**Hand-over note: visit to a regional water authority's survey office**

They need an uncrewed survey boat with a winch. It maps the beds of lakes and harbours by sonar, and stops now and then to lower a sound-velocity probe. Today this takes a hired launch and three people; they want two people and a van. With similar offices asking, we plan on 60 boats a year.

What they ask:

- **Handling:** two people carry it to the bank. At most 45 kg ready to run. With everything fitted, at most 2.3 m long (van floor) and 0.9 m wide (path gates).
- **Survey:** 2 knots for 8 hours with the sonar on. Their chargers suit 14.8 V packs. Packs are changed on the bank without tools.
- **Stopped:** it must still turn to hold its heading while the probe is down.
- **Winch:** the probe weighs 1.2 kg, a water sampler up to 5 kg. Down to 30 m, and back up within 3 minutes. It must notice the bottom and a snag.
- **Sonar head (theirs):** 168 wide, 48 long, 122 mm high, 1.9 kg, two M8 threads 110 mm apart in its top. It must look down clear of the hull, and the inertial sensor must move as one with it.
- **Two GNSS antennas (theirs):** 178 mm across, 5/8-11 thread, open sky, at least 1.4 m apart for heading.
- **Radio:** video and sonar picture ashore from 1 km.
- **Safety:** one stop button on the boat cuts thrust and winch, and a hanging load stays up.
- **Surroundings:** fresh and harbour water, rain, strong sun, weed, knocks against quays.

**Money:** build cost under €9,000 without sonar head, GNSS set and computer; tooling under €25,000 in all.

# The design

## What the day on the water asks

- **Hoisting.** The worst case is 5 kg in air at the bow with the drum full: 49 N, or about 57 N with roller friction.
- **Snag.** I limit the motor's pull on the line to 100 N and size the structure for that. With the brake on, drift or waves can pull harder on a snagged line; that load has still to be worked out.
- **Energy.** I estimate 89 W for electronics and up to 137 W for thrust against 19 N of drag. Eight hours need 226 × 8 = 1,810 Wh. Two packs of 14.8 V, 70 Ah hold 2,072 Wh and weigh 8.6 kg.

## Layout: line at the bow, propellers at the stern

| Choice | Taken | Rejected, and why |
|---|---|---|
| Hull | Rotomoulded polyethylene, 5 mm | Hand-laid glass fibre: a cheap mould, but hours of labour on each of 60 hulls, and it chips on quays |
| Steering | Two fixed thrusters, 546 mm apart | One thruster and a rudder: turns the boat only while driving it along |
| Probe line | Over the bow | A well amidships: takes hull room and drops the line close ahead of sonar and propellers |
| Antennas | One boom on two arches | Separate deck posts: the plastic deck flexes, and the heading baseline with it |
| Winch drive | Belt, 16 to 30 teeth | Drum on the motor's shaft: 1.9 N m against 2.6 needed |

The hull is 1.68 m long and 0.80 m wide. One thruster ahead and one astern turn it on the spot: at half thrust, 25 N each, that is 25 × 0.546 = 13.7 N m. The line drops 1.6 m ahead of the propellers. Polyethylene guards under the stern keep weed and ground off the ducts.

## A boom that carries antennas and winch

The antennas stand 1,568 mm apart on an aluminium channel, 70 × 32 × 3. The winch frame's two side plates nest inside it and reach past the stem.

A 100 N snag acts 737 mm ahead of the first arch bolts: 74 N m. At the bolt holes the channel's section modulus is about 1,290 mm³, so it sees 57 MPa. The winch's own weight adds about a third. 6063-T6 yields at 170 MPa or more.

The legs are folded from 1.9 mm steel. Slots in their feet, 11 × 7, take up the scatter of welding.

## Winding 40 m without a level wind

The line is 2.5 mm thick. Wound at random to R47 on a core of R22, 58 mm wide, it fills 196,000 of 314,000 mm³, or 62%. A level wind would add a screw and a follower to keep clean, so I leave it out.

- **Torque needed:** 57 N × 45.75 mm = 2.6 N m.
- **Torque available:** 1.9 × 30/16 × 0.95 = 3.4 N m.
- **Belt:** at the current limit, 2.55 N m on a 12.7 mm pitch radius pulls 200 N; its teeth bear 235 N.
- **Speed:** 107 rpm gives 0.51 m/s on a full drum and 0.26 m/s at the core.

On an empty drum the same current would pull 195 N. So the winch board's software lowers the limit with the counted depth, from 6.7 A on a full drum to 6.7 × 23.25 / 45.75 = 3.4 A at the core, which holds the pull to 100 N. A power-off brake on the motor has to hold the load: 49 N × 45.75 mm × 16/30 = 1.2 N m at the gearbox's shaft. Its rating has yet to be specified.

## Feeling the bottom

The line passes under a sheave on a sprung arm that swings 10°. A light spring carries the weight of arm and sheave; a stiff one carries the load. I estimate that 2 N of line pull lifts the arm. The small probe pulls about 4 N under water, so landing should show. One Hall sensor reads the arm; another counts magnets in the sheave.

## Holes in a hull that shrinks

Polyethylene shrinks by 2 to 3%, about 40 mm over this length, and not equally each time. Pins for moulded inserts would hold the hull as it shrinks, and make the mould dearer. So the mould stays plain. Once the hull is cold, a jig places 47 holes, and a blind boss of the same plastic is spin-welded into each. No fixing screw pierces the skin.

The hatch opening is 400 × 670. Ten hand knobs pull the lid down on 20 mm sleeves, which set both foam gaskets at 7.5 of 12 mm however hard anyone turns. The lid is ASA, which creeps less than polyethylene.

The sonar hangs on two posts from an 8 mm plate under the roof of a well. The inertial sensor is screwed to the same plate.

## Materials and processes at 60 a year

| Pieces | Material | Process | What it asks of the shape |
|---|---|---|---|
| Hull | HDPE | Rotomoulding, routing | Draft, rounded edges, holes afterwards |
| Lid | ASA | Thermoforming | One raised shape, open below |
| Hatch frame, guards, thruster plates | HDPE | Routing | Flat outlines |
| Legs, cross members, saddles | Steel DC01, zinc and powder | Laser, bending, welding | One thickness, simple bends |
| Boom | Aluminium 6063-T6 | Sawn extrusion | Constant section |
| Side plates, sonar plate | Aluminium 6061-T6 | Laser | Flat |
| Winch cheeks | Aluminium to port, acetal to starboard | Milling | Pockets open to a face |
| Drum, rollers, sheave | Aluminium 6061-T6 | Turning | Round |
| Arm, caps, belt cover | PA12 | Powder printing | No mould, so pockets are free |

The port cheek is metal because it holds the belt's centres and takes the motor's heat. The tooling limit rules out moulds for the small plastic pieces.

Bought: thrusters, gear motor, bearings, seals, belt, knobs, handles, and the electronics but for two boards.

## Leads that stay out of the way

Antenna and camera leads lie in the boom and drop behind the hatch to sealed feed-throughs on the aft deck. Inside, the leads that run forward from the stern lie in three snap-open saddles on the centre line, so the packs lift out freely. The stop button breaks the supply to the contactor's coil and the winch brake, so the brake drops whatever the winch board does.

## Building and servicing it

1. Weld bosses and bearers into the hull; fit inserts, glands, feed-throughs and switches.
2. Screw on the thruster plates. Lower in the equipment deck and battery tray. Screw the sonar up into its well.
3. Fit the hatch frame, arches, handles and boom.
4. Hang the bench-built roller frame and winch under the boom, then wind on the line. A new line is knotted through the housing's open front.
5. Fit antennas, packs and lid.

## Check against the brief

| Target | Verdict |
|---|---|
| 45 kg | Missed: about 51 kg by estimate, to be weighed. The packs for 8 hours are part of it. Before release 6 kg must come off, unless the buyer agrees to carry the packs separately, which leaves 51 − 8.6 = 42.4 kg. Where they come off has to be worked out: a 4 mm hull would save about 2.5 kg and aluminium arches of the same thickness about 2.9 kg, together 5.4 kg, so a little more is needed, and both must first prove stiff enough. The model doesn't have this saving yet: it is still the boat of about 51 kg |
| 2.3 × 0.9 m | Met: about 2.0 m from camera to aft antenna lead, 0.80 m wide |
| 2 knots for 8 h, 14.8 V | 9.2 h by calculation, from full to empty; 8 h takes 87% of the charge. Drag and usable charge to be tested; if they fall short, the packs must grow |
| Packs without tools | Met: knobs, straps and plugs. The lid must be turned to come out between the legs |
| Turning when stopped | 13.7 N m; heading hold in wind to be tested |
| 5 kg | Met: 3.4 against 2.6 N m |
| 30 m, up in 3 min | Met: 38 m usable; 115 s even at core speed, plus a short creep at the end |
| Bottom and snag | To be tested |
| Sonar and inertial sensor | Met: the sonar's face is 106 mm below the keel, both on one plate |
| Antennas 1.4 m apart, open sky | Met: 1,568 mm; only the slim radio antenna stands higher |
| Radio, 1 km | To be tested |
| Stop button | Met by the circuit; brake to be tested under load |
| Water, sun, weed and knocks | To be tested. Camera and roller box reach past the stem and meet a quay first, so they need a bumper, which isn't in the model yet |
| €9,000 and €25,000 | Not costed; both sums need suppliers' prices before release. The plain hull mould, folded sheet and printed small pieces serve it |

Weak spots still open:

- The sonar's face lies 34 mm lower than the guards, so it touches ground first, and the boat needs a cradle ashore. Deeper guards or a skid round the head must be drawn.
- There is no bilge pump or added flotation, only a water probe that warns. Foam to keep a flooded boat afloat must be sized and fitted.

design.py (build123d, millimetres) builds the pieces and their assembly, and ends with product, the parts list, where each made piece names the folder of its shop programs. Its other words: bodies: what moves as one, the first standing still; joins: how the copies of a body hold; joints: a tree, each at 0 in the pose drawn; stops: copies that meet at the end of a range; couples: gears, screws, belts and cables; springs: their two ends; cables: drawn only; order: each copy with the way it comes from, and how far; show: about six seconds of the product at work; yearly: how many are made in a year; spec: the ratings, loads, sizes and flows of such a product; drives: what moves each axis; tools: tool points with their payload; balances: it walks, flies, swims or balances. Part 1 of 4:

FILE: design.py
import functools
import math

from build123d import *

# x to port, y aft from the stem, z up from the face of the sonar.

ADD, CUT = Mode.ADD, Mode.SUBTRACT
UP = (Align.CENTER, Align.CENTER, Align.MIN)
DOWN = (Align.CENTER, Align.CENTER, Align.MAX)
OVER = Rot(180, 0, 0)
SIDES = (-1, 1)  # starboard, port
CLEAR = {3: 3.4, 4: 4.5, 5: 5.5, 6: 6.6, 8: 9}
PITCH = {3: 0.5, 4: 0.7, 5: 0.8, 6: 1, 8: 1.25, 12: 1.5, 16: 1.5}
EDGE_BREAK = 0.3  # milled on the cut edges of rails, arches and boom, which are too long for the tumbler

# Hull
WALL = 5
LENGTH, BEAM = 1680, 800
KEEL_Z, SHELF_Z, KNUCKLE_Z, DECK_Z = 106, 160, 313, 341
SHEER_Y, SHEER_FALL = 1000, 1.5  # aft of here the side decks fall, in degrees
HATCH_Y, COAMING_Z, HATCH_FALL = 1150, 412, 1  # so do step and hatch
AFT_DECK_H = -47  # from the coaming's top
FORE_H, FORE_RISE = -4, 0.075  # the flat middle panel of the foredeck
TRANSOM_FOOT_Y = 1668
# The hull's lines from the stem round the port side to the middle of the transom, as spline poles.
# Below the knuckle: (x, y) of the flat keel, (x, y, z) of bilge and chine, the chine's rounding, (x, y) of the knuckle.
BOTTOM_LINES = [
    ((0, 385), (0, 262, 120), (0, 152, 195), 70, (0, -2)),
    ((12, 388), (14, 265, 120), (17, 155, 195), 70, (26, 2)),
    ((19, 396), (22, 275, 120), (28, 164, 195), 70, (42, 10)),
    ((23, 406), (28, 290, 120), (38, 178, 195), 70, (54, 20)),
    ((28, 426), (42, 322, 121), (72, 232, 196), 70, (124, 92)),
    ((36, 460), (66, 380, 122), (130, 318, 198), 70, (222, 203)),
    ((46, 502), (92, 448, 124), (185, 408, 200), 70, (285, 332)),
    ((57, 544), (116, 508, 126), (222, 476, 200), 70, (321, 430)),
    ((66, 578), (134, 552, 127), (243, 525, 200), 65, (338, 490)),
    ((77, 612), (150, 596, 128), (260, 578, 198), 60, (355, 555)),
    ((92, 665), (171, 660, 129), (278, 650, 196), 55, (373, 640)),
    ((120, 780), (200, 780, 131), (302, 780, 190), 48, (388, 780)),
    ((146, 920), (220, 920, 137), (316, 920, 180), 38, (397, 920)),
    ((154, 1000), (220, 1000, 148), (320, 1000, 171), 25, (399, 1000)),
    ((158, 1030), (216, 1030, 160), (320, 1030, 160), 17, (400, 1030)),
    ((158, 1060), (216, 1060, 160), (320, 1060, 160), 12, (400, 1060)),
    ((158, 1250), (216, 1250, 160), (320, 1250, 160), 12, (401, 1250)),
    ((158, 1450), (216, 1450, 160), (320, 1450, 160), 12, (401, 1450)),
    ((158, 1550), (216, 1580, 160), (322, 1600, 160), 12, (401, 1610)),
    ((158, 1590), (216, 1626, 160), (324, 1660, 160), 12, (401, 1660)),
    ((126, 1592), (182, 1628, 160), (284, 1668, 160), 12, (352, 1672)),
    ((92, 1592), (138, 1628, 160), (215, 1668, 160), 12, (255, 1680)),
    ((50, 1592), (75, 1628, 160), (120, 1668, 160), 12, (140, 1680)),
    ((0, 1592), (0, 1628, 160), (0, 1668, 160), 12, (0, 1680)),
]
# Above it: (x, y, height over the side deck) of gunwale and step foot, where None is the foredeck's panel;
# (x, y, height from the coaming's top) of step edge, coaming foot and coaming riser; (x, y) of the coaming's top.
DECK_LINES = [
    ((0, 1, None), (0, 400, None), (0, 409, -34), (0, 604, -34), (0, 620, -22), (0, 762)),
    ((25, 5, None), (74, 404, None), (72, 413, -34), (50, 606, -34), (48, 622, -22), (45, 762)),
    ((41, 13, None), (92, 409, None), (90, 418, -34), (70, 610, -34), (68, 626, -22), (68, 762)),
    ((52, 22, -4), (102, 413, 19), (100, 422, -35), (85, 614, -34), (82, 630, -22), (84, 762)),
    ((121, 94, -5), (136, 428, 16), (133, 436, -36), (116, 625, -35), (112, 640, -23), (114, 762)),
    ((219, 205, -5), (190, 458, 9), (185, 466, -40), (160, 648, -36), (155, 663, -23), (154, 762)),
    ((281, 334, -2), (240, 494, 3), (234, 500, -44), (201, 677, -37), (195, 690, -24), (189, 762)),
    ((317, 431, 0), (272, 526, 0), (265, 531, -48), (229, 702, -38), (221, 714, -24), (215, 763)),
    ((334, 491, 0), (290, 556, 0), (282, 560, -49), (246, 727, -39), (237, 736, -24), (233, 771)),
    ((352, 556, 0), (297, 594, 0), (289, 596, -50), (253, 757, -39), (247, 762, -24), (241, 787)),
    ((370, 640, 0), (296, 665, 0), (288, 665, -51), (254, 800, -39), (249, 802, -23), (242, 815)),
    ((384, 780, 0), (296, 780, 0), (288, 780, -51), (254, 860, -39), (249, 860, -23), (242, 860)),
    ((391, 920, 0), (296, 920, 0), (288, 920, -51), (254, 935, -39), (249, 935, -23), (242, 935)),
    ((393, 1000, 0), (296, 1000, 0), (288, 1000, -51), (254, 1000, -39), (249, 1000, -23), (242, 1000)),
    ((393, 1030, 0), (296, 1030, 0), (288, 1030, -51), (254, 1030, -39), (249, 1030, -23), (242, 1030)),
    ((393, 1060, 0), (296, 1060, 0), (288, 1060, -51), (254, 1060, -39), (249, 1060, -23), (242, 1060)),
    ((393, 1250, 0), (296, 1250, 0), (288, 1250, -51), (254, 1250, -39), (249, 1250, -23), (242, 1250)),
    ((391, 1450, 0), (296, 1450, 0), (288, 1450, -47), (254, 1410, -47), (249, 1410, -23), (242, 1410)),
    ((389, 1606, 0), (296, 1580, 0), (288, 1574, -47), (254, 1496, -47), (249, 1494, -23), (242, 1492)),
    ((389, 1649, 0), (296, 1632, 0), (288, 1624, -47), (254, 1542, -47), (249, 1537, -23), (242, 1530)),
    ((348, 1660, 0), (256, 1640, 0), (251, 1632, -47), (208, 1542, -47), (205, 1537, -23), (201, 1530)),
    ((253, 1668, 0), (190, 1644, 0), (188, 1636, -47), (150, 1542, -47), (150, 1537, -23), (150, 1530)),
    ((140, 1668, 0), (110, 1644, 0), (110, 1636, -47), (85, 1542, -47), (85, 1537, -23), (85, 1530)),
    ((0, 1668, 0), (0, 1644, 0), (0, 1636, -47), (0, 1542, -47), (0, 1537, -23), (0, 1530)),
]
OPENING = (400, 670, 30)  # the hatch: width, length, corner
WELL_Y, WELL, WELL_Z = 1212, (240, 130), 235  # the sonar well, at its roof
WELL_OPENING = (176, 48, 10)
WELL_BOLTS = [(x, y) for x in (-96, 0, 96) for y in (-42, 42)]
RECESS_DRAFT = 4
WASHER_T = 1.6  # ISO 7089, M6 and M8
BOSS, BOSS_CORNER, BOSS_Z = (130, 56), 24, 142  # moulded-in feet of the equipment deck and the tray
BEARER, BEARER_HOLE_X = (90, 22, 20), 35  # welded on each foot from inside
DECK_BOSS_YS, TRAY_BOSS_YS = (885, 1070), (1352, 1457)
INSERT_D, INSERT_L = 10, 14  # self-tapping, for M6
INSERT_HOLE, INSERT_DEPTH = 8.8, 15  # blind, so that no screw pierces the skin
# Each insert of the skin sits in a boss, spin-welded flush into a hole that a jig places once the hull has shrunk
INSERT_BOSS_D, INSERT_BOSS_L, INSERT_BOSS_SEAT, INSERT_BOSS_LAND = 18, 22, 24, 0.3
GLAND_HOLE, SWITCH_HOLE = 12.2, 22.5
TWIN_X = 1.75  # the holes of a gland for two leads
SPARE_SCREWS = [(303, 501), (311, 540), (345, 812), (350, 1050), (350, 1300)]
EYE_Y = 86
AFT_DECK_Y, SWITCH_X, VENT_X = 1588, 140, 90
FEED_XS = {"fore antenna": -232, "aft antenna": -262, "radio": 45, "whip": 260, "camera": -55, "winch": -7}  # feed-throughs in the aft deck
DRAIN_UP = 27  # along the slope that ends the keel
TRANSOM_GLAND_X, TRANSOM_GLAND_Z = 140, 270

# Hatch
LID_W, LID_L, LID_R, LID_T, LID_H = 480, 746, 32, 4.7, 43
LID_HOLE = 8  # room for the hull's greater growth in the sun
# Both gaskets are a narrow band of soft closed-cell EPDM (ASTM D1056 2A1) that runs inside the knobs, close under the lid's stiff wall.
# The knobs draw the lid down on sleeves, which set a squeeze of 37%; after creep, 30% is left midway between them.
FRAME_T, GASKET_T, GASKET_FITTED = 5, 12, 7.5
GASKET, GASKET_BAND, GASKET_EAR = (428, 694, 20), 10, (24, 24, 5)  # an ear at each knob keeps the band in place
KNOB_SLEEVE_D, FRAME_SLEEVE_HOLE, FRAME_SCREW_HOLE = 12, 12.3, 7
KNOBS = [(x * s, y) for x, y in ((98, 797), (220, 925), (220, 1137), (220, 1420), (98, 1503)) for s in SIDES]
FRAME_SCREWS = [(220 * s, y) for y in (1030, 1280) for s in SIDES]
LID_FOOT = (198, 822, 1476)  # half width, front and back of the raised middle
LID_CROWN = (174, 995, 1415)
SCALLOP_W, SCALLOP_D = 36, 14  # finger room at the knobs

# Arches and boom
LEG_YS, LEG_W, STEEL_T, LEG_LEAN = (680, 1475), 125, 1.9, 18
ARCH_Z, ARCH_X, LEG_FLANGE, CROSS_FLANGE = 611, 231, 22, 20
LEG_HOLE_D, LEG_HOLE_ZS, FLANGE_END_Z = 82, (417, 546), 380
FOOT_X, HANDLE_X, HANDLE_PITCH = 359, 343, 96
FOOT_SLOT = (11, 7)  # athwartships, under the handle: it takes up the scatter of the welded arch
PAD, PAD_H, PAD_DRAFT, SKIRT_W = (44, 158), 17, 36, 14
CROSS_HOLE_D, CROSS_HOLE_X, RADIO_LEAD_D = 70, 160, 24
CROSS_W, CROSS_L = LEG_W - 2 * STEEL_T - 0.2, 2 * (ARCH_X - STEEL_T - 0.4)
BOOM_W, BOOM_H, BOOM_T, BOOM_YS = 70, 32, 3, (118, 1758)
BOOM_TOP = ARCH_Z + BOOM_H
SADDLE_L, SADDLE_H, SADDLE_PITCH, SADDLE_BOLT_H = 106, 24, 80, 13
SADDLE_W = BOOM_W - 2 * BOOM_T - 0.8
GNSS_YS = (153, 1721)
LANE_X, BOOM_CLIP_YS = 17, (950, 1210)  # where the leads lie in the boom, and their clips
COUNTER_CLIP_YS = (182, 250)  # to starboard and to port: they carry the line counter's lead over the running line
POST_AF, POST_HEX, POST_H, POST_THREAD, POST_WASHER = 24, 15, 43, 20, 2.5
STUD_D, STUD_PITCH, STUD_IN = 15.875, 25.4 / 11, 14  # 5/8-11 UNC survey thread

# Thrusters and sonar
THRUSTER_X, THRUSTER_Y, THRUSTER_FOOT, PLATE_T = 273, 1522, 52, 12.7
THRUSTER_Z = SHELF_Z - PLATE_T - THRUSTER_FOOT
PLATE_W, PLATE_R, PLATE_YS = 62, 24, (1085, 1560)
PLATE_BOLTS = [(x, y) for x in (-18, 18) for y in (1125, 1425)]
FOOT_SCREWS = [(x, THRUSTER_Y + y) for x in (-9.5, 9.5) for y in (-4.5, 14.5)]  # four M3 on a 19 square
GUARD_SCREW_YS = (1215, 1270, 1330)
LEAD_CLIP_X, CLIP_REACH, CLIP_R, CLIP_T = 24, 12, 4.2, 1.2  # the P-clip of a thruster's lead
GUARD_EYE, GUARD_EYE_D = (1348, 85), 5
GUARD = [(1168, 147.3), (1262, 74), (1385, 38), (1528, 34), (1528, 44), (1478, 45), (1400, 80), (1355, 147.3)]  # (y, z); the first three lie on an arc
SONAR, SONAR_POST_X, SONAR_SCREW = (168, 48, 122), 55, (-76, 74)
SONAR_PLATE, SONAR_PLATE_T = (218, 108, 14), 7.94  # under the well's moulded roof
WELL_GASKET, WELL_GASKET_T, WELL_GASKET_FITTED = (212, 102, 8), 6, 4  # a spacer on each insert sets the squeeze
SONAR_PLATE_Z = WELL_Z - WELL_GASKET_FITTED - SONAR_PLATE_T
SONAR_FEED_X = 32
INERTIAL, INERTIAL_X, INERTIAL_FLANGE, INERTIAL_PITCH = (36, 40, 20), -13, (54, 3.5), 46  # on the sonar plate, so that it moves as one with the head
SONAR_POST_D, SONAR_POST_L, SONAR_STUD_L = 20, SONAR_PLATE_Z - SONAR[2], 14

# Winch frame; places are (y, z)
RAIL_T, RAIL_X, RAIL_TOP, RAIL_LOW, RAIL_END = 4.76, 27, 636, 597, 527
BOX_YS, BOX_Z, LOBE_YS, LOBE_Z = (-93, -27), 513, (152, 236), 559
BLOCK_L, BLOCK_H, BLOCK_OFFSET, BLOCK_HOLE_X = 25, 20, 6, 15
BOOM_BLOCKS = [(385, ARCH_Z + BLOCK_H / 2), (500, ARCH_Z + BLOCK_H / 2)]
CAMERA_BLOCK, FAIRLEAD_BLOCK = (-12, RAIL_TOP - BLOCK_H / 2), (-45, BOX_Z + BLOCK_H / 2)
GUIDE, BOW_ROLLER, PIVOT, SPRING_BOLT, ARM_SENSOR = (212, 598), (-50, 598), (184, 574), (-39, 560), (165, 592)
BOX_STUDS = [(-41, 630), (-87, 630), (-87, 563)]
SLEEVE_D, SLEEVE_BORE, BUSH_SEAT, BUSH_FLANGE_T = 11.95, 8.5, 14, 1
ROLLER_R, ROLLER_WAIST, ROLLER_W = 20, 15, 51.5
FAIRLEAD_T, FAIRLEAD_YS, FAIRLEAD_W, FAIRLEAD_NOTCH = 9.5, (-99, -26), 66, 10
LINE_D, LINE_Y, LINE_END_Z, LINE_LENGTH, LINE_LEAVES_X = 2.5, -97, 391, 40000, 24
CAMERA, CAMERA_TILT, CAMERA_AIM, CAMERA_R, BALL_R, BALL_H = (-85, 672), 45, 12, 45, 36, 46
BRACKET_T, BRACKET_W, BRACKET_END, BRACKET_LEG, CAMERA_BOLTS = 3.42, 63, 10, 80, [(-20, 14), (20, 14)]

# Tension arm; places are (aft, up) from its pivot
SHEAVE, SHEAVE_R, SHEAVE_W, SHEAVE_ROOT, SHEAVE_BORE = (-110, -5), 42, 18, 37, 10
MAGNET_R, MAGNET_COUNT = 31, 4
ARM_FRONT, ARM_LOW, ARM_HIGH, ARM_HUB_R, ARM_SWING, ARM_STOP_R = -124, -17, 21, 13, 10, 22
ARM_GAP, ARM_OUTER = 10.3, (-21, 19.7)
COUNTER_T, COUNTER_US, COUNTER_SCREWS = 1.52, (-122, -32), [(u, v) for u in (-72, -46) for v in (-12, 16)]
HALL, HALL_AT = (26, 12, 7), (-74, -1)
# Two magnets, one with its north pole out and one with its south, pass the arm's sensor. Its field climbs steadily
# from -130 to +130 mT over the swing, by 19 mT or more for each 10 N of pull
ARM_MAGNET_SPREAD, ARM_MAGNET_PAD = 18, 11  # degrees about the pivot; the cheek's pad round each
WAVE_WASHER, WAVE_T, WAVE_FITTED, SHIM_T = (12.2, 18), 0.15, 1.2, 0.2  # it holds the arm against the port rail, so the sensor's gap can't change
# The sleeve that the arm stops on has play on its screw. It is clamped against the slot's end with 200 g on the line
STOP_D, STOP_WALL, STOP_EASE = 8, 1, 0.3
# The thin spring pulls below the pivot and carries the weight of arm and sheave, so that a light probe under water still lifts the arm.
LUG, SPRING_X, SPRING_D, SPRING_WIRE, SPRING_COILS, SPRING_FREE = (-130, -15), -17, 6, 1, 50, 70
# The load spring stands on a bridge between the cheeks. With both springs the arm lifts at 2 N of line pull. Hoisting 5 kg over the rollers
# pulls 57 N and raises it 6.4 degrees; the trip lies at 68 to 75 N, under 8.5 degrees, and the stop at 92 N
LOAD_SEAT, LOAD_D, LOAD_WIRE, LOAD_COILS, LOAD_FREE = (-55, 9), 16, 2.3, 5.5, 32.3
BRIDGE, LOAD_POCKET_D, LOAD_POCKET = (22, 9), 17.5, 4
SPRING_BLOCK = (PIVOT[0] + LOAD_SEAT[0], ARCH_Z + BLOCK_H / 2)
AXLE_D, AXLE_L, AXLE_THREAD, AXLE_HEAD_HOLE, AXLE_NUT_HOLE = 8, 30, 11, 13.5, 16  # the sheave's shoulder screw, ISO 7379

# Drum and housing; places are (aft, up) from the drum's axis
# Wound at random, the line fills 63% of the room up to WOUND_R; laid level it would reach R43.
DRUM_Y, DRUM_Z, DRUM_R, DRUM_CORE, DRUM_W, DRUM_FLANGE, WOUND_R = 412, 552, 53, 22, 68, 5, 47
HOUSING_R, HOUSING_AFT, HOUSING_AFT_R = 60, 115, 82
HOUSING_TOP = ARCH_Z - RAIL_T - DRUM_Z
CHEEK_X, CHEEK_T = 35, 19
CHEEK_OUT = CHEEK_X + CHEEK_T
SHROUD_T, SHROUD_INSET, SHROUD_END, GROOVE_W, GROOVE_DEPTH = 1.52, 3.5, -5, 2.4, 3
BEARING_D, BEARING_W, SEAL_D, SHAFT_D, JOURNAL_D = 26, 8, 22, 11.98, 10.01  # stainless bearings 6000-2RS, lip seal 12 x 22 x 7
SEAL_W, SEAL_WEB, SEAL_WEB_D, SEAL_LEAD_IN = 7, 2, 19, (1, 30)  # each seal is pressed in from its bearing's side, lip to the wet drum, against a web; length and angle of its lead-in
BEARING_SEATS = {-1: BEARING_D - 0.09, 1: BEARING_D - 0.01}  # pressed into acetal to starboard, into aluminium to port
SHAFT_ENDS, SHAFT_FLAT, DRUM_PIN = (-60, 77), 0.8, 4
BELT_PITCH, BELT_TEETH, DRUM_TEETH, MOTOR_TEETH, BELT_W = 5, 56, 30, 16, 10  # AT5-280: its teeth bear 235 N on the small pulley, and the motor pulls 200 at most
MOTOR_DISTANCE, MOTOR_ANGLE, MOTOR_D, MOTOR_BOSS, MOTOR_PCD, MOTOR_FLOOR = 81.73, 20, 42, 25, 35, 6
MOTOR_PLAY = 0.3  # the motor slides this far each way, to set the belt's tension
# An O-ring in the wall of the motor's pocket seals on the gearbox, squeezed by 20%, and by 11 to 29% where the motor is slid
MOTOR_POCKET_D, MOTOR_CHAMFER, MOTOR_RING, RING_GROOVE_D, RING_GROOVE_W, RING_GROOVE_AT = 42.8, 0.8, (41, 3.5), 47.6, 4.6, 4
M4_WASHER_T, TIE_STUD = 0.8, 8
MOTOR = (MOTOR_DISTANCE * math.cos(math.radians(MOTOR_ANGLE)), MOTOR_DISTANCE * math.sin(math.radians(MOTOR_ANGLE)))
MOTOR_SCREWS = [(MOTOR[0] + a * MOTOR_PCD / 8**0.5, MOTOR[1] + b * MOTOR_PCD / 8**0.5) for a in SIDES for b in SIDES]
MOTOR_OUTLET = (17.5, -17.5)  # where the lead leaves the motor, from its axis
MOTOR_LEAD, MOTOR_LEAD_D, PULLEY_X = (MOTOR[0] + 14, MOTOR[1] - 27), 6, CHEEK_OUT + 1
TOP_SCREW_US, TIES = (-53, 106), [(-44, 43), (50, -41)]
COVER_X, COVER_WALL = 112, 3
# The cover lands on the cheek with a lip. In the rebate behind it, closed-cell EPDM is squeezed by a third
COVER_LIP, COVER_RIM, COVER_RIM_T, COVER_GASKET_T, COVER_GASKET_FITTED = 1.2, 6, 4, 4, 2.7
COVER_SCREWS = [(-53, 15), (-33, 47), (25, 47), (99, 47), (105, 3), (74, -40), (-20, -49)]
COVER_COLUMN_D, COVER_EYE_D, COVER_SLEEVE_D, COVER_SLEEVE_L = 13, 14, 6, 50  # each screw clamps a steel sleeve, not the nylon
MAIN_GLAND, SENSOR_GLAND = (30, 95), (35, 88)  # (up, x)
MOTOR_CAP, MOTOR_CAP_UP, MOTOR_CAP_L, MOTOR_CAP_SCREWS = (48, 51, 5), 1.5, 45, [(45, 44), (106, 19)]
BEARING_CAP, BEARING_CAP_T, BEARING_CAP_SCREWS = (-54, -18, 27, 26), 20, [(-19, 0), (19, 0)]
DRIVER_SIZE, DRIVER_AT, DRIVER_HOLES, DRIVER_STANDOFF, BOARD_T = (80, 60), (0, -4), (72, 52), 30, 1.6

# Inside the hull
TRAY_T, TRAY_W, TRAY_LIP, TRAY_Z = 2.66, 360, 22, BOSS_Z + WALL + BEARER[2]
FLOOR_Z = TRAY_Z + TRAY_T
DECK_YS, TRAY_YS = (680, 1120), (1306, 1628)
PILOT_Y, PILOT, PILOT_LID, PILOT_WALL = 770, (240, 160, 72), 18, 3
PILOT_FEET = [(x, y) for x in (-130, 130) for y in (-60, 60)]
PILOT_LID_SCREWS = [(x, y) for x in (-112, 0, 112) for y in (-72, 72)]
PANEL, PANEL_T, PANEL_H, SOCKET_XS = (204, 54, 4), 4.76, 36, range(-84, 85, 24)
PANEL_SCREWS = [(x, y) for x in (-95, -24, 24, 95) for y in (-21, 21)]
INTERFACE_SIZE, INTERFACE_AT, INTERFACE_HOLES, INTERFACE_H = (100, 60), (0, 5), (92, 52), 9
BATTERY, BATTERY_X, BATTERY_Y, STRAP_YS, STRAP_W, STRAP_T, MAT_T = (104, 230, 90), 113, 1425, (1375, 1485), 25, 1.5, 1.5
PROBE, PROBE_L, PROBE_Z = (45, 975), 64, KEEL_Z + WALL + 4  # the water probe hangs from the equipment deck to just over the keel
LOOM_YS, LOOM_XS, LOOM_ZS = (DECK_BOSS_YS[1], *TRAY_BOSS_YS), (-13.5, -4.5, 4.5, 13.5), (275, 284, 293)  # posts and lanes of the leads between the batteries
# Bought units: middle (x, y), size, and the pitch of the M4 screws that come up into them
UNITS = {
    "Computer": ((117, 1035), (110, 150, 50), (90, 120)),
    "Receiver": ((-117, 1035), (110, 150, 45), (90, 120)),
    "Network radio": ((0, 985), (60, 90, 28), (40, 70)),
    "Fuse block": ((0, 1405), (52, 84, 36), (0, 30)),
    "Contactor": ((0, 1522), (60, 52, 58), (40, 0)),
    "Converter": ((0, 1591), (74, 60, 30), (56, 0)),
    "Starboard controller": ((-125, 1585), (80, 54, 26), (60, 0)),
    "Port controller": ((125, 1585), (80, 54, 26), (60, 0)),
}
NETWORK = (72, 96, 26)

# Stainless screws: standard, thread, length
SCREWS = {
    "Handle screw": ("ISO4762", 6, 20), "Frame screw": ("ISO10642", 6, 25), "Plate screw": ("ISO7380", 6, 25), "Guard screw": ("ISO10642", 5, 30),
    "Thruster screw": ("ISO10642", 3, 18), "Clip screw": ("ISO7380", 4, 12), "Well screw": ("ISO4762", 6, 25), "Post screw": ("ISO4762", 8, 20), "Deck screw": ("ISO7380", 6, 12),
    "Boom bolt": ("ISO4017", 6, 12), "Rail screw": ("ISO7380", 5, 20), "Box screw": ("ISO7380", 5, 16), "Housing screw": ("ISO7380", 5, 16),
    "Fairlead screw": ("ISO7380", 5, 20), "Bracket screw": ("ISO7380", 5, 12), "Camera bolt": ("ISO4017", 5, 10), "Axle bolt": ("ISO4017", 8, 80),
    "Pivot screw": ("ISO4762", 8, 80), "Stop screw": ("ISO4762", 5, 75), "Spring screw": ("ISO4762", 4, 70), "Counter screw": ("ISO7380", 3, 8),
    "Tie screw": ("ISO7380", 4, 30), "Cap screw": ("ISO4762", 4, 16), "Motor screw": ("ISO7380", 4, 12), "Cover screw": ("ISO4762", 4, 60),
    "Board screw": ("ISO7380", 3, 6), "Unit screw": ("ISO7380", 4, 10), "Flange screw": ("ISO7380", 4, 14), "Lid screw": ("ISO4762", 4, 20), "Panel screw": ("ISO7380", 3, 12),
    "Inertial screw": ("ISO7380", 3, 8), "Block screw": ("ISO10642", 5, 16), "Box stud": ("ISO7380", 4, 6),
}
SCREW_HEADS = {  # across, high
    "ISO4762": {4: (7, 4), 5: (8.5, 5), 6: (10, 6), 8: (13, 8)},
    "ISO7380": {3: (5.7, 1.65), 4: (7.6, 2.2), 5: (9.5, 2.75), 6: (10.5, 3.3)},
    "ISO4017": {5: (8, 3.5), 6: (10, 4), 8: (13, 5.3)},
}
LOCK_NUTS = {4: (7, 3.2, 5), 5: (8, 4.7, 6.2), 6: (10, 5.2, 7), 8: (13, 6.8, 9.2)}  # across flats, hexagon, height


def half(*points):
    """The half section, (radius, z), of something round."""
    with BuildSketch(Plane.XZ) as sketch:
        Polygon(*points, align=None)
    return sketch.sketch


def tube(bore, outside, z0, z1):
    return half((bore / 2, z0), (outside / 2, z0), (outside / 2, z1), (bore / 2, z1))


def hexagon(across_flats, z):
    with BuildSketch(Plane.XY.offset(z)) as sketch:
        RegularPolygon(across_flats / 2, 6, major_radius=False)
    return sketch.sketch


def circles(d, spots, plane=Plane.XY):
    with BuildSketch(plane) as sketch:
        with Locations(*spots):
            Circle(d / 2)
    return sketch.sketch


def strip(plane, thickness, *points):
    """The section of bent sheet whose one face runs through these corners, with the metal on its left and inner radii of one thickness."""
    line = [Vector(p) for p in points]
    ways = [(b - a).normalized() for a, b in zip(line, line[1:])]
    lefts = [Vector(-w.Y, w.X) for w in ways]
    other = [p + (a + b) * (thickness / (1 + a.dot(b))) for p, a, b in zip(line, [lefts[0], *lefts], [*lefts, lefts[-1]])]
    with BuildSketch(plane) as sketch:
        Polygon(*[(p.X, p.Y) for p in line + other[::-1]], align=None)
        for p, q, a, b in zip(line[1:], other[1:], ways, ways[1:]):
            outer, inner = (p, q) if a.cross(b).Z > 0 else (q, p)
            fillet(sketch.vertices().sort_by_distance(outer)[0], 2 * thickness)
            fillet(sketch.vertices().sort_by_distance(inner)[0], thickness)
    return sketch.sketch


def facing(x, y, z, way):
    """A place whose z points that way."""
    return Location(Plane((x, y, z), z_dir=way))


def across(y, z, x=0.0):
    """A place whose x points aft, y up and z to port."""
    return Location(Plane((x, y, z), (0, 1, 0), (1, 0, 0)))


def both_ends(place, reach):
    """Two places on the z of this one, reach to each side, that face away from each other."""
    return [place * OVER * Pos(0, 0, reach), place * Pos(0, 0, reach)]


def grid(pitch_x, pitch_y, middle=(0, 0)):
    return sorted({(middle[0] + a * pitch_x / 2, middle[1] + b * pitch_y / 2) for a in SIDES for b in SIDES})


def countersink(d):
    """The seat of an ISO 10642 screw under z = 0."""
    return half((0, 0), (1.12 * d + 0.1, 0), (0, -1.12 * d - 0.1))


def on_deck(x, y, h=0.0):
    """A place over the side deck."""
    return Pos(0, SHEER_Y, DECK_Z) * Rot(-SHEER_FALL * (y > SHEER_Y), 0, 0) * Pos(x, y - SHEER_Y, h)


def on_hatch(x, y, h=0.0):
    """A place over the plane of the coaming's top."""
    return Pos(0, HATCH_Y, COAMING_Z) * Rot(-HATCH_FALL, 0, 0) * Pos(x, y - HATCH_Y, h)


def fair(poles, steps=2):
    """Points of the cubic spline over these poles, which starts and ends square to the centre plane."""
    across = lambda p: (-p[0], *p[1:])
    p = [across(poles[1]), *poles, across(poles[-2])]
    spots = [(k, i / steps) for k in range(len(poles) - 1) for i in range(steps)] + [(len(poles) - 2, 1)]
    weights = lambda t: ((1 - t) ** 3, 3 * t**3 - 6 * t * t + 4, -3 * t**3 + 3 * t * t + 3 * t + 1, t**3)
    return [[sum(w * q[c] for w, q in zip(weights(t), p[k:k + 4])) / 6 for c in range(4)] for k, t in spots]


def facets(count):
    return [(i / count, (i + 1) / count) for i in range(count)]


# An edge is drawn through the meeting points of pairs of tangents to its rounding, each given by its share of the way round.
ROUND = [(i / 4, i / 4) for i in range(5)]
# Keel, bilge, chine, knuckle, gunwale, step foot, step edge, coaming foot, riser, coaming top; hollow and hidden edges are rounded in facets
OUTER_EDGES = [facets(2), ROUND, ROUND, ROUND, ROUND, facets(4), ROUND, facets(4), facets(1), ROUND]
INNER_EDGES = [facets(2), ROUND, ROUND, facets(2), facets(2), facets(4), facets(2), facets(4), facets(1), facets(2)]


def mitre(m, n):
    """How an edge moves when the two faces with these normals each move out by 1."""
    m, n = m.normalized(), n.normalized()
    return (m + n) / (1 + m.dot(n))


def meeting(start, corner, end, weight, u, v):
    """Where the tangents at u and v meet, on the arc that rounds a corner from start to end."""
    shares = (1 - u) * (1 - v), weight * (u + v - 2 * u * v), u * v
    return (start * shares[0] + corner * shares[1] + end * shares[2]) / sum(shares)


def skin(lines, edges, depth, first=1):
    """The faces of a moulded skin that runs straight from line to line and is rounded at each, depth inside its outer face.
    A line is the poles (x, y, z, rounding) of its port half. The first and last end in flats, whose outlines come back too; first is -1 if that flat lies outside."""
    rings = [fair(line) for line in lines]
    points = [[Vector(p[:3]) for p in ring] for ring in rings]
    flip = lambda v: Vector(-v.X, v.Y, v.Z)

    def ways(row):
        row = [flip(row[1]), *row, flip(row[-2])]
        return [(b - a).normalized() for a, b in zip(row, row[2:])]

    def flat(row, way):
        normal = Vector(1, 0, 0).cross(row[-1] - row[0]).normalized()
        return [p + normal.cross(t) * 200 * way for p, t in zip(row, ways(row))]

    def curve(row):
        ends = [Vector(row[1].X, 0, 0), Vector(-row[-2].X, 0, 0)]
        return Wire([Edge.make_spline(row, ends, parameters=list(range(len(row))), scale=False)])

    points = [flat(points[0], first), *points, flat(points[-1], 1)]
    blends = []
    for ring, edge, before, here, after in zip(rings, edges, points, points[1:], points[2:]):
        arcs = []
        for (*_, size), a, k, b, t in zip(ring, before, here, after, ways(here)):
            square = [(v - k) - t * (v - k).dot(t) for v in (a, b)]
            size = min(size, *(0.47 * s.length for s in square))
            start, end = (k + (v - k) * (size / s.length) for v, s in zip((a, b), square))
            w = math.sqrt((1 - square[0].normalized().dot(square[1].normalized())) / 2)
            arcs.append([(meeting(start, k, end, w, u, v), *(meeting(start, k, end, w, at, 1) - meeting(start, k, end, w, at, 0) for at in (u, v))) for u, v in edge])
        rows = []
        for row in zip(*arcs):
            along = ways([p for p, *_ in row])
            rows.append(curve([p - mitre(t.cross(a), t.cross(b)) * depth for (p, a, b), t in zip(row, along)]))
        blends.append(rows)
    faces = [f for rows, edge in zip(blends, edges) if len(rows) > 1 for f in Shell.make_loft(rows, ruled=edge != ROUND).faces()]
    faces += [f for a, b in zip(blends, blends[1:]) for f in Shell.make_loft([a[-1], b[0]], ruled=True).faces()]
    outlines = [Wire([*w.edges(), *w.mirror(Plane.YZ).edges()]) for w in (blends[0][0], blends[-1][-1])]
    return faces + [f.mirror(Plane.YZ) for f in faces], outlines


def hull_lines():
    deck = lambda x, y, h: on_deck(x, y, FORE_H + FORE_RISE * y if h is None else h).position
    low = [[(*keel, KEEL_Z, 9), (*bilge, 0.9 * turn + 2), (*chine, turn), (*knuckle, KNUCKLE_Z, 9)] for keel, bilge, chine, turn, knuckle in BOTTOM_LINES]
    high = [[*(deck(*p) for p in row[:2]), *(on_hatch(*p).position for p in row[2:])] for row in DECK_LINES]
    high = [[(*p, 9) for p in row] for row in high]
    return list(zip(*(a + b for a, b in zip(low, high))))


def stepped(size, corner, profile, depth):
    """A drafted block with rounded corners. Its side follows a profile of (growth, z) from foot to top, moved out by depth."""
    normals = [Vector(0, 1), *(Vector(b[1] - a[1], a[0] - b[0]) for a, b in zip(profile, profile[1:])), Vector(0, 1)]
    levels = [Vector(p) + mitre(m, n) * depth for p, m, n in zip(profile, normals, normals[1:])]
    with BuildPart() as part:
        for low, high in zip(levels, levels[1:]):
            with BuildSketch(Plane.XY.offset(low.Y)):
                RectangleRounded(size[0] + 2 * low.X, size[1] + 2 * low.X, corner + low.X)
            extrude(amount=high.Y - low.Y, taper=math.degrees(math.atan2(low.X - high.X, high.Y - low.Y)))
    return part.part


@functools.cache
def recess(size, roof_z, depth, corner=16):
    """A drafted recess in the keel with a chamfered mouth and a rounded roof, depth further into the wall."""
    foot, mouth, roof = (roof_z - KEEL_Z) * math.tan(math.radians(RECESS_DRAFT)), 7, 10
    rounding = [(roof * (math.cos(a) - 1), roof_z + roof * (math.sin(a) - 1)) for a in (math.radians(turn) for turn in (15, 40, 65, 90))]
    return stepped(size, corner, [(foot + mouth + 2, KEEL_Z - 2), (foot, KEEL_Z + mouth), *rounding], depth)


def mound(lines, depth, width, length, thickness):
    """A raised shape with a flat top, on a slab that lies under its first line."""
    faces, (foot, top) = skin(lines, [ROUND] * len(lines), depth, first=-1)
    slab = Solid.make_box(width, length, thickness, Plane((-width / 2, -length / 2, lines[0][0][2] - depth - thickness))).faces().sort_by(Axis.Z)
    return Solid(Shell([*faces, Face(top), Face(slab[-1].outer_wire(), [foot]), *slab[:-1]])).fix()


def leg_pad(depth):
    """The level seat of an aft leg on the falling deck."""
    slope, edge = math.tan(math.radians(PAD_DRAFT)), 3
    return stepped(PAD, 14, [(PAD_H * slope, -PAD_H), (edge * slope, -edge), (-edge, 0)], -depth)


def pad_skirt(depth):
    """The gentle slope that leads the deck into a leg's seat."""
    return stepped(PAD, 14, [(SKIRT_W + 2, -1), (SKIRT_W - 14, 7)], -depth)


@functools.cache
def hull_body(depth):
    """The hull as it fills the mould (depth 0), or the room in it (depth WALL)."""
    faces, outlines = skin(hull_lines(), INNER_EDGES if depth else OUTER_EDGES, depth)
    with BuildPart() as part:
        add(Solid(Shell(faces + [Face(w) for w in outlines])).fix())
        with Locations(*[(s * HANDLE_X, LEG_YS[1], DECK_Z) for s in SIDES]):
            add(leg_pad(depth))
        with Locations(*[on_deck(s * HANDLE_X, LEG_YS[1]) for s in SIDES]):
            add(pad_skirt(depth))
        bosses = [Pos(0, y) * recess(BOSS, BOSS_Z, depth, BOSS_CORNER) for y in DECK_BOSS_YS + TRAY_BOSS_YS]
        add([Pos(0, WELL_Y) * recess(WELL, WELL_Z, depth), *bosses], mode=CUT)
    return part.part


# Seats on the hull's outer face, z pointing out of it
HANDLE_SEATS = [Pos(s * HANDLE_X, y + e * HANDLE_PITCH / 2, DECK_Z) for y in LEG_YS for s in SIDES for e in SIDES]
SPARE_SEATS = [on_deck(s * x, y) for x, y in SPARE_SCREWS for s in SIDES]
KNOB_SEATS = [on_hatch(*p) for p in KNOBS]
FRAME_SEATS = [on_hatch(*p) for p in FRAME_SCREWS]
PLATE_SEATS = [Pos(s * THRUSTER_X + x, y, SHELF_Z) * OVER for s in SIDES for x, y in PLATE_BOLTS]
WELL_SEATS = [Pos(x, WELL_Y + y, WELL_Z) * OVER for x, y in WELL_BOLTS]
EYE_SEAT = on_deck(0, EYE_Y, FORE_H + FORE_RISE * EYE_Y) * Rot(math.degrees(math.atan(FORE_RISE)), 0, 0)
INSERT_SEATS = HANDLE_SEATS + PLATE_SEATS + SPARE_SEATS + KNOB_SEATS + FRAME_SEATS + WELL_SEATS + [EYE_SEAT]
RAKE = math.atan2(LENGTH - TRANSOM_FOOT_Y, KNUCKLE_Z - SHELF_Z)
TRANSOM_SEATS = [Pos(s * TRANSOM_GLAND_X, TRANSOM_FOOT_Y + (TRANSOM_GLAND_Z - SHELF_Z) * math.tan(RAKE), TRANSOM_GLAND_Z) * Rot(-90 - math.degrees(RAKE), 0, 0) for s in SIDES]
FEED_SEATS = {name: on_hatch(x, AFT_DECK_Y, AFT_DECK_H) for name, x in FEED_XS.items()}
SWITCH_SEAT, STOP_SEAT, VENT_SEAT = (on_hatch(x, AFT_DECK_Y, AFT_DECK_H) for x in (-SWITCH_X, SWITCH_X, VENT_X))
KEEL_END, SHELF_START = (pole[1] for pole in BOTTOM_LINES[-1][:2])
DRAIN_SEAT = Pos(0, KEEL_END, KEEL_Z) * Rot(math.degrees(math.atan2(SHELF_Z - KEEL_Z, SHELF_START - KEEL_END)), 0, 0) * Pos(0, DRAIN_UP) * OVER
HULL_HOLES = [(GLAND_HOLE, [*FEED_SEATS.values(), VENT_SEAT, *TRANSOM_SEATS]), (SWITCH_HOLE, [SWITCH_SEAT, STOP_SEAT, DRAIN_SEAT])]


def hull_shell():
    """Outer and inner skin, joined by the edge of the hatch."""
    with BuildSketch() as opening:
        RectangleRounded(*OPENING)
    faces, rims = [], [on_hatch(0, HATCH_Y + depth * math.tan(math.radians(HATCH_FALL)), -depth) * opening.wire() for depth in (0, WALL)]
    for depth, rim in zip((0, WALL), rims):
        body = hull_body(depth).faces()
        top = body.filter_by(GeomType.PLANE).sort_by(Axis.Z)[-1]
        faces += [*(f for f in body if f != top), Face(top.outer_wire(), [rim])]
    return Solid(Shell(faces + Shell.make_loft(rims, ruled=True).faces())).fix()


def boss_seat():
    """The countersunk hole that an insert's boss is welded into."""
    r, sunk = INSERT_BOSS_D / 2, (INSERT_BOSS_SEAT - INSERT_BOSS_D) / 2
    with BuildPart() as part:
        revolve(half((0, 1), (r + sunk + 1, 1), (r, -sunk), (r, -WALL - 2), (0, -WALL - 2)), Axis.Z)
    return part.part


def make_hull():
    with BuildPart() as part:
        add(hull_shell())
        with Locations(*INSERT_SEATS):
            add(boss_seat(), mode=CUT)
        with BuildSketch(Plane.XY.offset(WELL_Z)):
            with Locations((0, WELL_Y)):
                RectangleRounded(*WELL_OPENING)
        extrude(amount=3 * WALL, both=True, mode=CUT)
        add([Solid.make_cylinder(d / 2, WALL + 2, Plane(seat * Pos(0, 0, -WALL - 1))) for d, seats in HULL_HOLES for seat in seats], mode=CUT)
    return part.part


INSERT_BOSS_R = INSERT_BOSS_D / 2 - 0.05  # its body spins freely in the hole
INSERT_BOSS = [(INSERT_BOSS_R - 0.5, -INSERT_BOSS_L), (INSERT_BOSS_R, 0.5 - INSERT_BOSS_L), (INSERT_BOSS_R, INSERT_BOSS_R - INSERT_BOSS_SEAT / 2),
               (INSERT_BOSS_SEAT / 2 - INSERT_BOSS_LAND, -INSERT_BOSS_LAND), (INSERT_BOSS_SEAT / 2 - INSERT_BOSS_LAND, 0)]
INSERT_LEAD_IN = 0.4


@functools.cache
def make_insert_boss():
    """A blind plug of the hull's own polyethylene; the cone under its head welds into the skin's countersink."""
    r = INSERT_HOLE / 2
    with BuildPart() as part:
        revolve(half((0, -INSERT_BOSS_L), *INSERT_BOSS, (0, 0)), Axis.Z)
        revolve(half((0, 0), (r + INSERT_LEAD_IN, 0), (r, -INSERT_LEAD_IN), (r, -INSERT_DEPTH), (0, -INSERT_DEPTH - 0.6 * r)), Axis.Z, mode=CUT)
    return part.part


BEARER_HOLES = [(x, 0) for x in (-BEARER_HOLE_X, 0, BEARER_HOLE_X)]


def make_bearer():
    with BuildPart() as part:
        Box(*BEARER, align=UP)
        with Locations(*BEARER_HOLES):
            Hole(INSERT_HOLE / 2)
    return part.part


def from_hatch(points):
    return [(x, y - HATCH_Y) for x, y in points]


def lid_lines():
    """Foot and crown of the lid's raised middle, with a scallop beside the middle knob of each side."""
    lines = []
    for (x, front, back), z, dent in ((LID_FOOT, LID_T, SCALLOP_D), (LID_CROWN, LID_T + LID_H, SCALLOP_D / 2)):
        knob_y = KNOBS[4][1]
        side = [(x, knob_y - 2 * SCALLOP_W), (x, knob_y - SCALLOP_W), (x - 1.5 * dent, knob_y), (x, knob_y + SCALLOP_W), (x, knob_y + 2 * SCALLOP_W), (x, 1280)]
        poles = [(0, front), (x / 2, front), (x - 34, front), (x, front), (x, front + 34), *side, (x, back - 40), (x, back), (x - 40, back), (x / 2, back), (0, back)]
        lines.append([(u, v - HATCH_Y, z, 8) for u, v in poles])
    return lines


@functools.cache
def lid_body(depth, margin=0):
    """The lid's shape over a flat sheet, depth under its outer face."""
    return mound(lid_lines(), depth, LID_W + 2 * margin, LID_L + 2 * margin, 20)


def make_lid():
    with BuildPart() as part:
        add(lid_body(0, 5))
        add(lid_body(LID_T, 10), mode=CUT)
        with BuildSketch():
            RectangleRounded(LID_W, LID_L, LID_R)
            with Locations(*from_hatch(KNOBS)):
                Circle(LID_HOLE / 2, mode=CUT)
        extrude(amount=2 * LID_H, both=True, mode=Mode.INTERSECT)
    return part.part


def make_hatch_frame():
    with BuildPart() as part:
        with BuildSketch():
            RectangleRounded(LID_W, LID_L, LID_R)
            RectangleRounded(*OPENING, mode=CUT)
            for d, points in ((FRAME_SLEEVE_HOLE, KNOBS), (FRAME_SCREW_HOLE, FRAME_SCREWS)):
                with Locations(*from_hatch(points)):
                    Circle(d / 2, mode=CUT)
        extrude(amount=FRAME_T)
        with Locations(*[(*p, FRAME_T) for p in from_hatch(FRAME_SCREWS)]):
            add(Solid.revolve(countersink(6).face(), 360, Axis.Z), mode=CUT)
    return part.part


GASKET_INSIDE = (GASKET[0] - 2 * GASKET_BAND, GASKET[1] - 2 * GASKET_BAND, GASKET[2] - GASKET_BAND)


def make_hatch_gasket():
    """Drawn as cut; the knobs squeeze it to GASKET_FITTED."""
    with BuildPart() as part:
        with BuildSketch():
            RectangleRounded(*GASKET)
            RectangleRounded(*GASKET_INSIDE, mode=CUT)
            with Locations(*from_hatch(KNOBS)):
                RectangleRounded(*GASKET_EAR)
                Circle(KNOB_SLEEVE_D / 2, mode=CUT)
        extrude(amount=GASKET_T)
    return part.part


def make_well_gasket():
    with BuildPart() as part:
        with BuildSketch():
            RectangleRounded(*WELL_GASKET)
            RectangleRounded(*WELL_OPENING, mode=CUT)
            with Locations(*WELL_BOLTS):
                Circle(INSERT_D / 2 + 0.2, mode=CUT)
        extrude(amount=WELL_GASKET_T)
    return part.part


SONAR_PLATE_HOLES = [(CLEAR[6], WELL_BOLTS), (CLEAR[8], grid(2 * SONAR_POST_X, 0)), (GLAND_HOLE, [(SONAR_FEED_X, 0)])]
INERTIAL_SCREWS, INERTIAL_TAP = grid(INERTIAL_PITCH, 0, (INERTIAL_X, 0)), 5.3


def make_sonar_plate():
    with BuildPart() as part:
        with BuildSketch():
            RectangleRounded(*SONAR_PLATE)
            for d, spots in SONAR_PLATE_HOLES:
                with Locations(*spots):
                    Circle(d / 2, mode=CUT)
        extrude(amount=SONAR_PLATE_T)
        with Locations(*[(*p, SONAR_PLATE_T) for p in INERTIAL_SCREWS]):  # blind, so that no water comes up
            add(tap_hole(3, INERTIAL_TAP), mode=CUT)
    return part.part


SONAR_POST = [(0, -SONAR_STUD_L), (3.2, -SONAR_STUD_L), (4, 0.8 - SONAR_STUD_L), (4, -3), (3.1, -3), (3.1, 0), (SONAR_POST_D / 2 - 0.5, 0), (SONAR_POST_D / 2, 0.5),
              (SONAR_POST_D / 2, SONAR_POST_L - 0.5), (SONAR_POST_D / 2 - 0.5, SONAR_POST_L), (0, SONAR_POST_L)]
POST_TAP = 17  # M8 in the end of both kinds of post


def post_hole(z, way):
    """A blind M8 hole with its drill's point."""
    return half((0, z), (4, z), (4, z + way * POST_TAP), (3.4, z + way * POST_TAP), (3.4, z + way * (POST_TAP + 3)), (0, z + way * (POST_TAP + 5)))


def make_sonar_post():
    with BuildPart() as part:
        revolve(half(*SONAR_POST), Axis.Z)
        revolve(post_hole(SONAR_POST_L, -1), Axis.Z, mode=CUT)
    return part.part


def make_antenna_post():
    corner = POST_AF / 3**0.5 + 0.1
    with BuildPart() as part:
        revolve(half((0, 0), (POST_AF / 2, 0), (corner, 1.1), (corner, POST_HEX - 1.1), (POST_AF / 2, POST_HEX), (STUD_D / 2, POST_HEX), (STUD_D / 2, POST_H - 1.6), (STUD_D / 2 - 1.6, POST_H), (0, POST_H)), Axis.Z)
        extrude(hexagon(POST_AF, 0), POST_H, mode=Mode.INTERSECT)
        revolve(post_hole(0, 1), Axis.Z, mode=CUT)
    return part.part


def make_thruster_plate():
    """Its top, which lies on the hull, is at z = 0; y counts from the thruster."""
    front, back = (y - THRUSTER_Y for y in PLATE_YS)
    with BuildPart() as part:
        with BuildSketch():
            with Locations((0, (front + back) / 2)):
                RectangleRounded(PLATE_W, back - front, PLATE_R)
        extrude(amount=-PLATE_T)
        chamfer(part.faces().sort_by(Axis.Z)[0].edges(), 2)
        with Locations(*[(x, y - THRUSTER_Y) for x, y in PLATE_BOLTS]):
            Hole(CLEAR[6] / 2)
        with Locations(*grid(2 * LEAD_CLIP_X, 0)):
            Hole(2)  # tapped M4; the inboard one takes the lead's clip
        for d, spots in ((3, FOOT_SCREWS), (5, [(0, y) for y in GUARD_SCREW_YS])):
            with Locations(*[(x, y - THRUSTER_Y) for x, y in spots]):
                CounterSinkHole(CLEAR[d] / 2, 1.12 * d + 0.1, counter_sink_angle=90)
    return part.part


GUARD_TAP = 20
GUARD_HOLES = [facing(y - GUARD[0][0], 0, 0, (0, 1, 0)) for y in GUARD_SCREW_YS]
GUARD_EYE_AT = (GUARD_EYE[0] - GUARD[0][0], GUARD_EYE[1] - GUARD[0][1])


def tap_hole(d, depth):
    """A blind tapped hole under z = 0: thread, two pitches of core hole, the drill's point."""
    core, end = (d - PITCH[d]) / 2, -depth - 2 * PITCH[d]
    return Solid.revolve(half((0, 0), (d / 2, 0), (d / 2, -depth), (core, -depth), (core, end), (0, end - 0.6 * core)).face(), 360, Axis.Z)

def make_guard():
    """The skeg that keeps weed and ground off a thruster; its origin is the front of its top edge."""
    corners = [(y - GUARD[0][0], z - GUARD[0][1]) for y, z in GUARD]
    with BuildPart() as part:
        with BuildSketch() as sketch:
            with BuildLine():
                ThreePointArc(*corners[:3])
                Polyline(*corners[2:], corners[0])
            make_face()
            fillet([sketch.vertices().sort_by_distance((*p, 0))[0] for p in corners[5:7]], 25)
        extrude(amount=PLATE_T / 2, both=True)
        with Locations(GUARD_EYE_AT):
            Hole(GUARD_EYE_D / 2)
        with Locations(*GUARD_HOLES):
            add(tap_hole(5, GUARD_TAP), mode=CUT)
    return part.part


LEAN = math.radians(LEG_LEAN)
HEEL_X = ARCH_X + (ARCH_Z - DECK_Z) * math.tan(LEAN)
up_leg = lambda z: (z - DECK_Z) / math.cos(LEAN)
LEG_PLACE = Location(Plane((HEEL_X, 0, DECK_Z), (-math.sin(LEAN), 0, math.cos(LEAN)), (-math.cos(LEAN), 0, -math.sin(LEAN))))
LEG_L, FLANGE_START, FLANGE_MITRE, ANKLE_W = up_leg(ARCH_Z), up_leg(FLANGE_END_Z), 12, LEG_W - 5.5 * STEEL_T


def make_leg():
    """A channel that lies on its web, x up the leg, with the foot bent the other way."""
    t, top, start, web = STEEL_T, LEG_L, FLANGE_START, ANKLE_W
    sole = LEG_PLACE.inverse() * Pos(0, 0, DECK_Z + t)
    instep, toe = ((sole * Pos(x, 0, 0)).position for x in (HEEL_X - t * math.tan(LEAN), FOOT_X))
    with BuildPart() as part:
        extrude(strip(Plane.YZ.offset(start), t, (-LEG_W / 2, LEG_FLANGE), (-LEG_W / 2, 0), (LEG_W / 2, 0), (LEG_W / 2, LEG_FLANGE)), top - start, dir=(1, 0, 0))
        extrude(strip(Plane.XZ, t, (toe.X, toe.Z), (instep.X, 0), (start, 0)), web / 2, both=True)
        with BuildSketch(Plane.XZ):  # the flanges are mitred at the top
            Polygon((top, 3 * t), (top, LEG_FLANGE), (top - FLANGE_MITRE, LEG_FLANGE), align=None)
        extrude(amount=LEG_W, both=True, mode=CUT)
        extrude(circles(LEG_HOLE_D, [(up_leg(z), 0) for z in LEG_HOLE_ZS]), t, mode=CUT)
        with BuildSketch(Plane(sole)):
            with Locations(*grid(0, HANDLE_PITCH, (HANDLE_X, 0))):
                SlotOverall(*FOOT_SLOT)
        extrude(amount=-t, mode=CUT)
    return part.part


def make_cross_member():
    with BuildPart() as part:
        extrude(strip(Plane.YZ, STEEL_T, (CROSS_W / 2, -CROSS_FLANGE), (CROSS_W / 2, 0), (-CROSS_W / 2, 0), (-CROSS_W / 2, -CROSS_FLANGE)), CROSS_L / 2, both=True)
        with Locations(*grid(2 * CROSS_HOLE_X, 0)):
            Hole(CROSS_HOLE_D / 2)
        Hole(RADIO_LEAD_D / 2)
    return part.part


CLINCH_HOLE = 8.7


def make_saddle():
    """Welded on a cross member; the boom goes over it. but for its bolts."""
    with BuildPart() as part:
        extrude(strip(Plane.XZ, STEEL_T, (-SADDLE_W / 2, SADDLE_H), (-SADDLE_W / 2, 0), (SADDLE_W / 2, 0), (SADDLE_W / 2, SADDLE_H)), SADDLE_L / 2, both=True)
        extrude(circles(CLINCH_HOLE, grid(SADDLE_PITCH, 0, (0, SADDLE_BOLT_H)), Plane.YZ), SADDLE_W, both=True, mode=CUT)
        Hole(RADIO_LEAD_D / 2)
    return part.part


BOOM_SECTION = [(-BOOM_W / 2, 0), (BOOM_T - BOOM_W / 2, 0), (BOOM_T - BOOM_W / 2, BOOM_H - BOOM_T), (BOOM_W / 2 - BOOM_T, BOOM_H - BOOM_T), (BOOM_W / 2 - BOOM_T, 0), (BOOM_W / 2, 0), (BOOM_W / 2, BOOM_H), (-BOOM_W / 2, BOOM_H)]
SADDLE_BOLTS = [(y + s * SADDLE_PITCH / 2, ARCH_Z + SADDLE_BOLT_H) for y in LEG_YS for s in SIDES]
block_end = lambda block: (block[0] - BLOCK_OFFSET, block[1])
block_top = lambda block: grid(2 * BLOCK_HOLE_X, 0, (0, block[0] + BLOCK_OFFSET))
BOOM_HOLES = [
    *[(7, p) for y, z in SADDLE_BOLTS for p in both_ends(across(y, z - ARCH_Z), BOOM_W / 2)],
    *[(CLEAR[5], p) for y, z in map(block_end, BOOM_BLOCKS) for p in both_ends(across(y, z - ARCH_Z), BOOM_W / 2)],
    *[(CLEAR[8], Pos(0, y, BOOM_H)) for y in GNSS_YS],
    (16.5, Pos(0, LEG_YS[0], BOOM_H)),  # N bulkhead
]


def make_boom():
    with BuildPart() as part:
        with BuildSketch(Plane.XZ.offset(-BOOM_YS[0])):
            Polygon(*BOOM_SECTION, align=None)
        extrude(amount=BOOM_YS[1] - BOOM_YS[0], dir=(0, 1, 0))
        add([Solid.make_cylinder(d / 2, BOOM_T, Plane(place * OVER)) for d, place in BOOM_HOLES], mode=CUT)
    return part.part


def unit_screws(*names):
    return [p for name in names for p in grid(*UNITS[name][2], UNITS[name][0])]


DECK_UNITS, TRAY_UNITS = list(UNITS)[:3], list(UNITS)[3:]


def tray_blank(ys, boss_ys, screws):
    """A floor with turned-up sides, holed for its bearers and for what stands on it."""
    with BuildPart() as part:
        extrude(strip(Plane.XZ.offset(-ys[0]), TRAY_T, (-TRAY_W / 2, TRAY_LIP), (-TRAY_W / 2, 0), (TRAY_W / 2, 0), (TRAY_W / 2, TRAY_LIP)), ys[1] - ys[0], dir=(0, 1, 0))
        extrude(circles(7, [(x, y) for y in boss_ys for x, _ in BEARER_HOLES if x or y in LOOM_YS]), TRAY_T, mode=CUT)
        extrude(circles(CLEAR[4], screws), TRAY_T, mode=CUT)
    return part.part


def make_equipment_deck():
    with BuildPart() as part:
        add(tray_blank(DECK_YS, DECK_BOSS_YS, unit_screws(*DECK_UNITS) + [(x, PILOT_Y + y) for x, y in PILOT_FEET]))
        with BuildSketch():  # lightening, and a way down for bilge water
            with Locations((0, PILOT_Y)):
                RectangleRounded(180, 110, 20)
        extrude(amount=TRAY_T, mode=CUT)
        with Locations(PROBE):
            Hole(4.15)
    return part.part


def make_battery_tray():
    with BuildPart() as part:
        add(tray_blank(TRAY_YS, TRAY_BOSS_YS, unit_screws(*TRAY_UNITS)))
        with BuildSketch():
            with Locations(*[(s * BATTERY_X + e * (BATTERY[0] / 2 + 2), y) for s in SIDES for e in SIDES for y in STRAP_YS]):
                SlotOverall(STRAP_W + 6, 4, rotation=90)
        extrude(amount=TRAY_T, mode=CUT)
    return part.part


def make_battery_mat():
    with BuildPart() as part:
        with BuildSketch():
            RectangleRounded(*BATTERY[:2], 3)
        extrude(amount=MAT_T)
    return part.part


def make_connector_plate():
    with BuildPart() as part:
        with BuildSketch():
            RectangleRounded(*PANEL)
        extrude(amount=PANEL_T)
        with Locations(*[(x, 0) for x in SOCKET_XS]):
            Hole(6)  # tapped M12 x 1.5
        with Locations(*PANEL_SCREWS):
            Hole(CLEAR[3] / 2)
    return part.part


def bare_board(size, holes):
    with BuildPart() as part:
        with BuildSketch():
            RectangleRounded(*size, 3)
            with Locations(*grid(*holes)):
                Circle(1.6, mode=CUT)
        extrude(amount=BOARD_T)
    return part.part


def make_interface_board():
    return bare_board(INTERFACE_SIZE, INTERFACE_HOLES)


def make_winch_board():
    return bare_board(DRIVER_SIZE, DRIVER_HOLES)


ARM_STOP = (PIVOT[0] - ARM_STOP_R, PIVOT[1])
SPRING_BLOCK_SCREWS = grid(2 * BLOCK_OFFSET, 0, SPRING_BLOCK)
on_rail = lambda spots, z: [Pos(u, v - ARCH_Z, z) for u, v in spots]
SUNK_SEATS = {-1: [p * OVER for p in on_rail(SPRING_BLOCK_SCREWS, 0)], 1: on_rail(SPRING_BLOCK_SCREWS, RAIL_T)}  # these heads lie flush inside the boom


def rail_outline():
    """A side plate of winch frame and roller box, in (y, z)."""
    with BuildSketch() as sketch:
        Polygon((BOX_YS[0], BOX_Z), (BOX_YS[1], BOX_Z), (BOX_YS[1], RAIL_LOW), (LOBE_YS[0], RAIL_LOW), (LOBE_YS[0], LOBE_Z), (LOBE_YS[1], LOBE_Z),
                (LOBE_YS[1], ARCH_Z), (RAIL_END, ARCH_Z), (RAIL_END, RAIL_TOP), (BOX_YS[0], RAIL_TOP), align=None)
        corner = lambda *p: sketch.vertices().sort_by_distance((*p, 0))[0]
        fillet(corner(LOBE_YS[1], LOBE_Z), 20)
        fillet([corner(BOX_YS[1], RAIL_LOW), corner(LOBE_YS[0], RAIL_LOW), corner(LOBE_YS[0], LOBE_Z), corner(LOBE_YS[1], ARCH_Z)], 3)
        fillet([corner(BOX_YS[0], RAIL_TOP), *(corner(y, BOX_Z) for y in BOX_YS)], 1)  # the roller box's corners, which a hand meets
        for d, spots in ((8.3, [GUIDE, BOW_ROLLER, PIVOT]), (CLEAR[5], [*map(block_end, [*BOOM_BLOCKS, CAMERA_BLOCK, FAIRLEAD_BLOCK]), *SPRING_BLOCK_SCREWS]), (5.2, [ARM_STOP]), (4.8, [SPRING_BOLT])):
            with Locations(*spots):
                Circle(d / 2, mode=CUT)
    return Pos(0, -ARCH_Z) * sketch.sketch


def rail_blank(side):
    with BuildPart() as part:
        extrude(rail_outline(), RAIL_T)
        with Locations(*SUNK_SEATS[side]):
            add(Solid.revolve(countersink(5).face(), 360, Axis.Z), mode=CUT)
    return part.part


def make_starboard_rail():
    return rail_blank(-1)


def make_port_rail():
    with BuildPart() as part:
        add(rail_blank(1))
        with Locations(*on_rail([ARM_SENSOR], 0)):
            Hole(4.15)
        with Locations(*on_rail(BOX_STUDS, 0)):
            Hole(2)  # tapped M4
    return part.part


BLOCK_TAP = 15


def make_rail_block():
    with BuildPart() as part:
        Box(2 * RAIL_X, BLOCK_L, BLOCK_H)
        with Locations(*both_ends(across(-BLOCK_OFFSET, 0), RAIL_X)):
            add(tap_hole(5, BLOCK_TAP), mode=CUT)
        with Locations(*block_top((0, 0))):
            Hole(2.5)
    return part.part


SPRING_BLOCK_HOLES = [p for s in SIDES for p in both_ends(across(s * BLOCK_OFFSET, 0), RAIL_X)]


def make_spring_block():
    """Between the rails, inside the boom."""
    with BuildPart() as part:
        Box(2 * RAIL_X, BLOCK_L, BLOCK_H)
        with Locations(*SPRING_BLOCK_HOLES):
            add(tap_hole(5, BLOCK_TAP), mode=CUT)
        extrude(circles(LOAD_POCKET_D, [(0, 0)], Plane.XY.offset(-BLOCK_H / 2)), LOAD_POCKET, mode=CUT)
    return part.part


NOTCH_Y, NOTCH_BEVEL = LINE_Y + LINE_D / 2 + 0.5 - FAIRLEAD_NOTCH / 2, 2
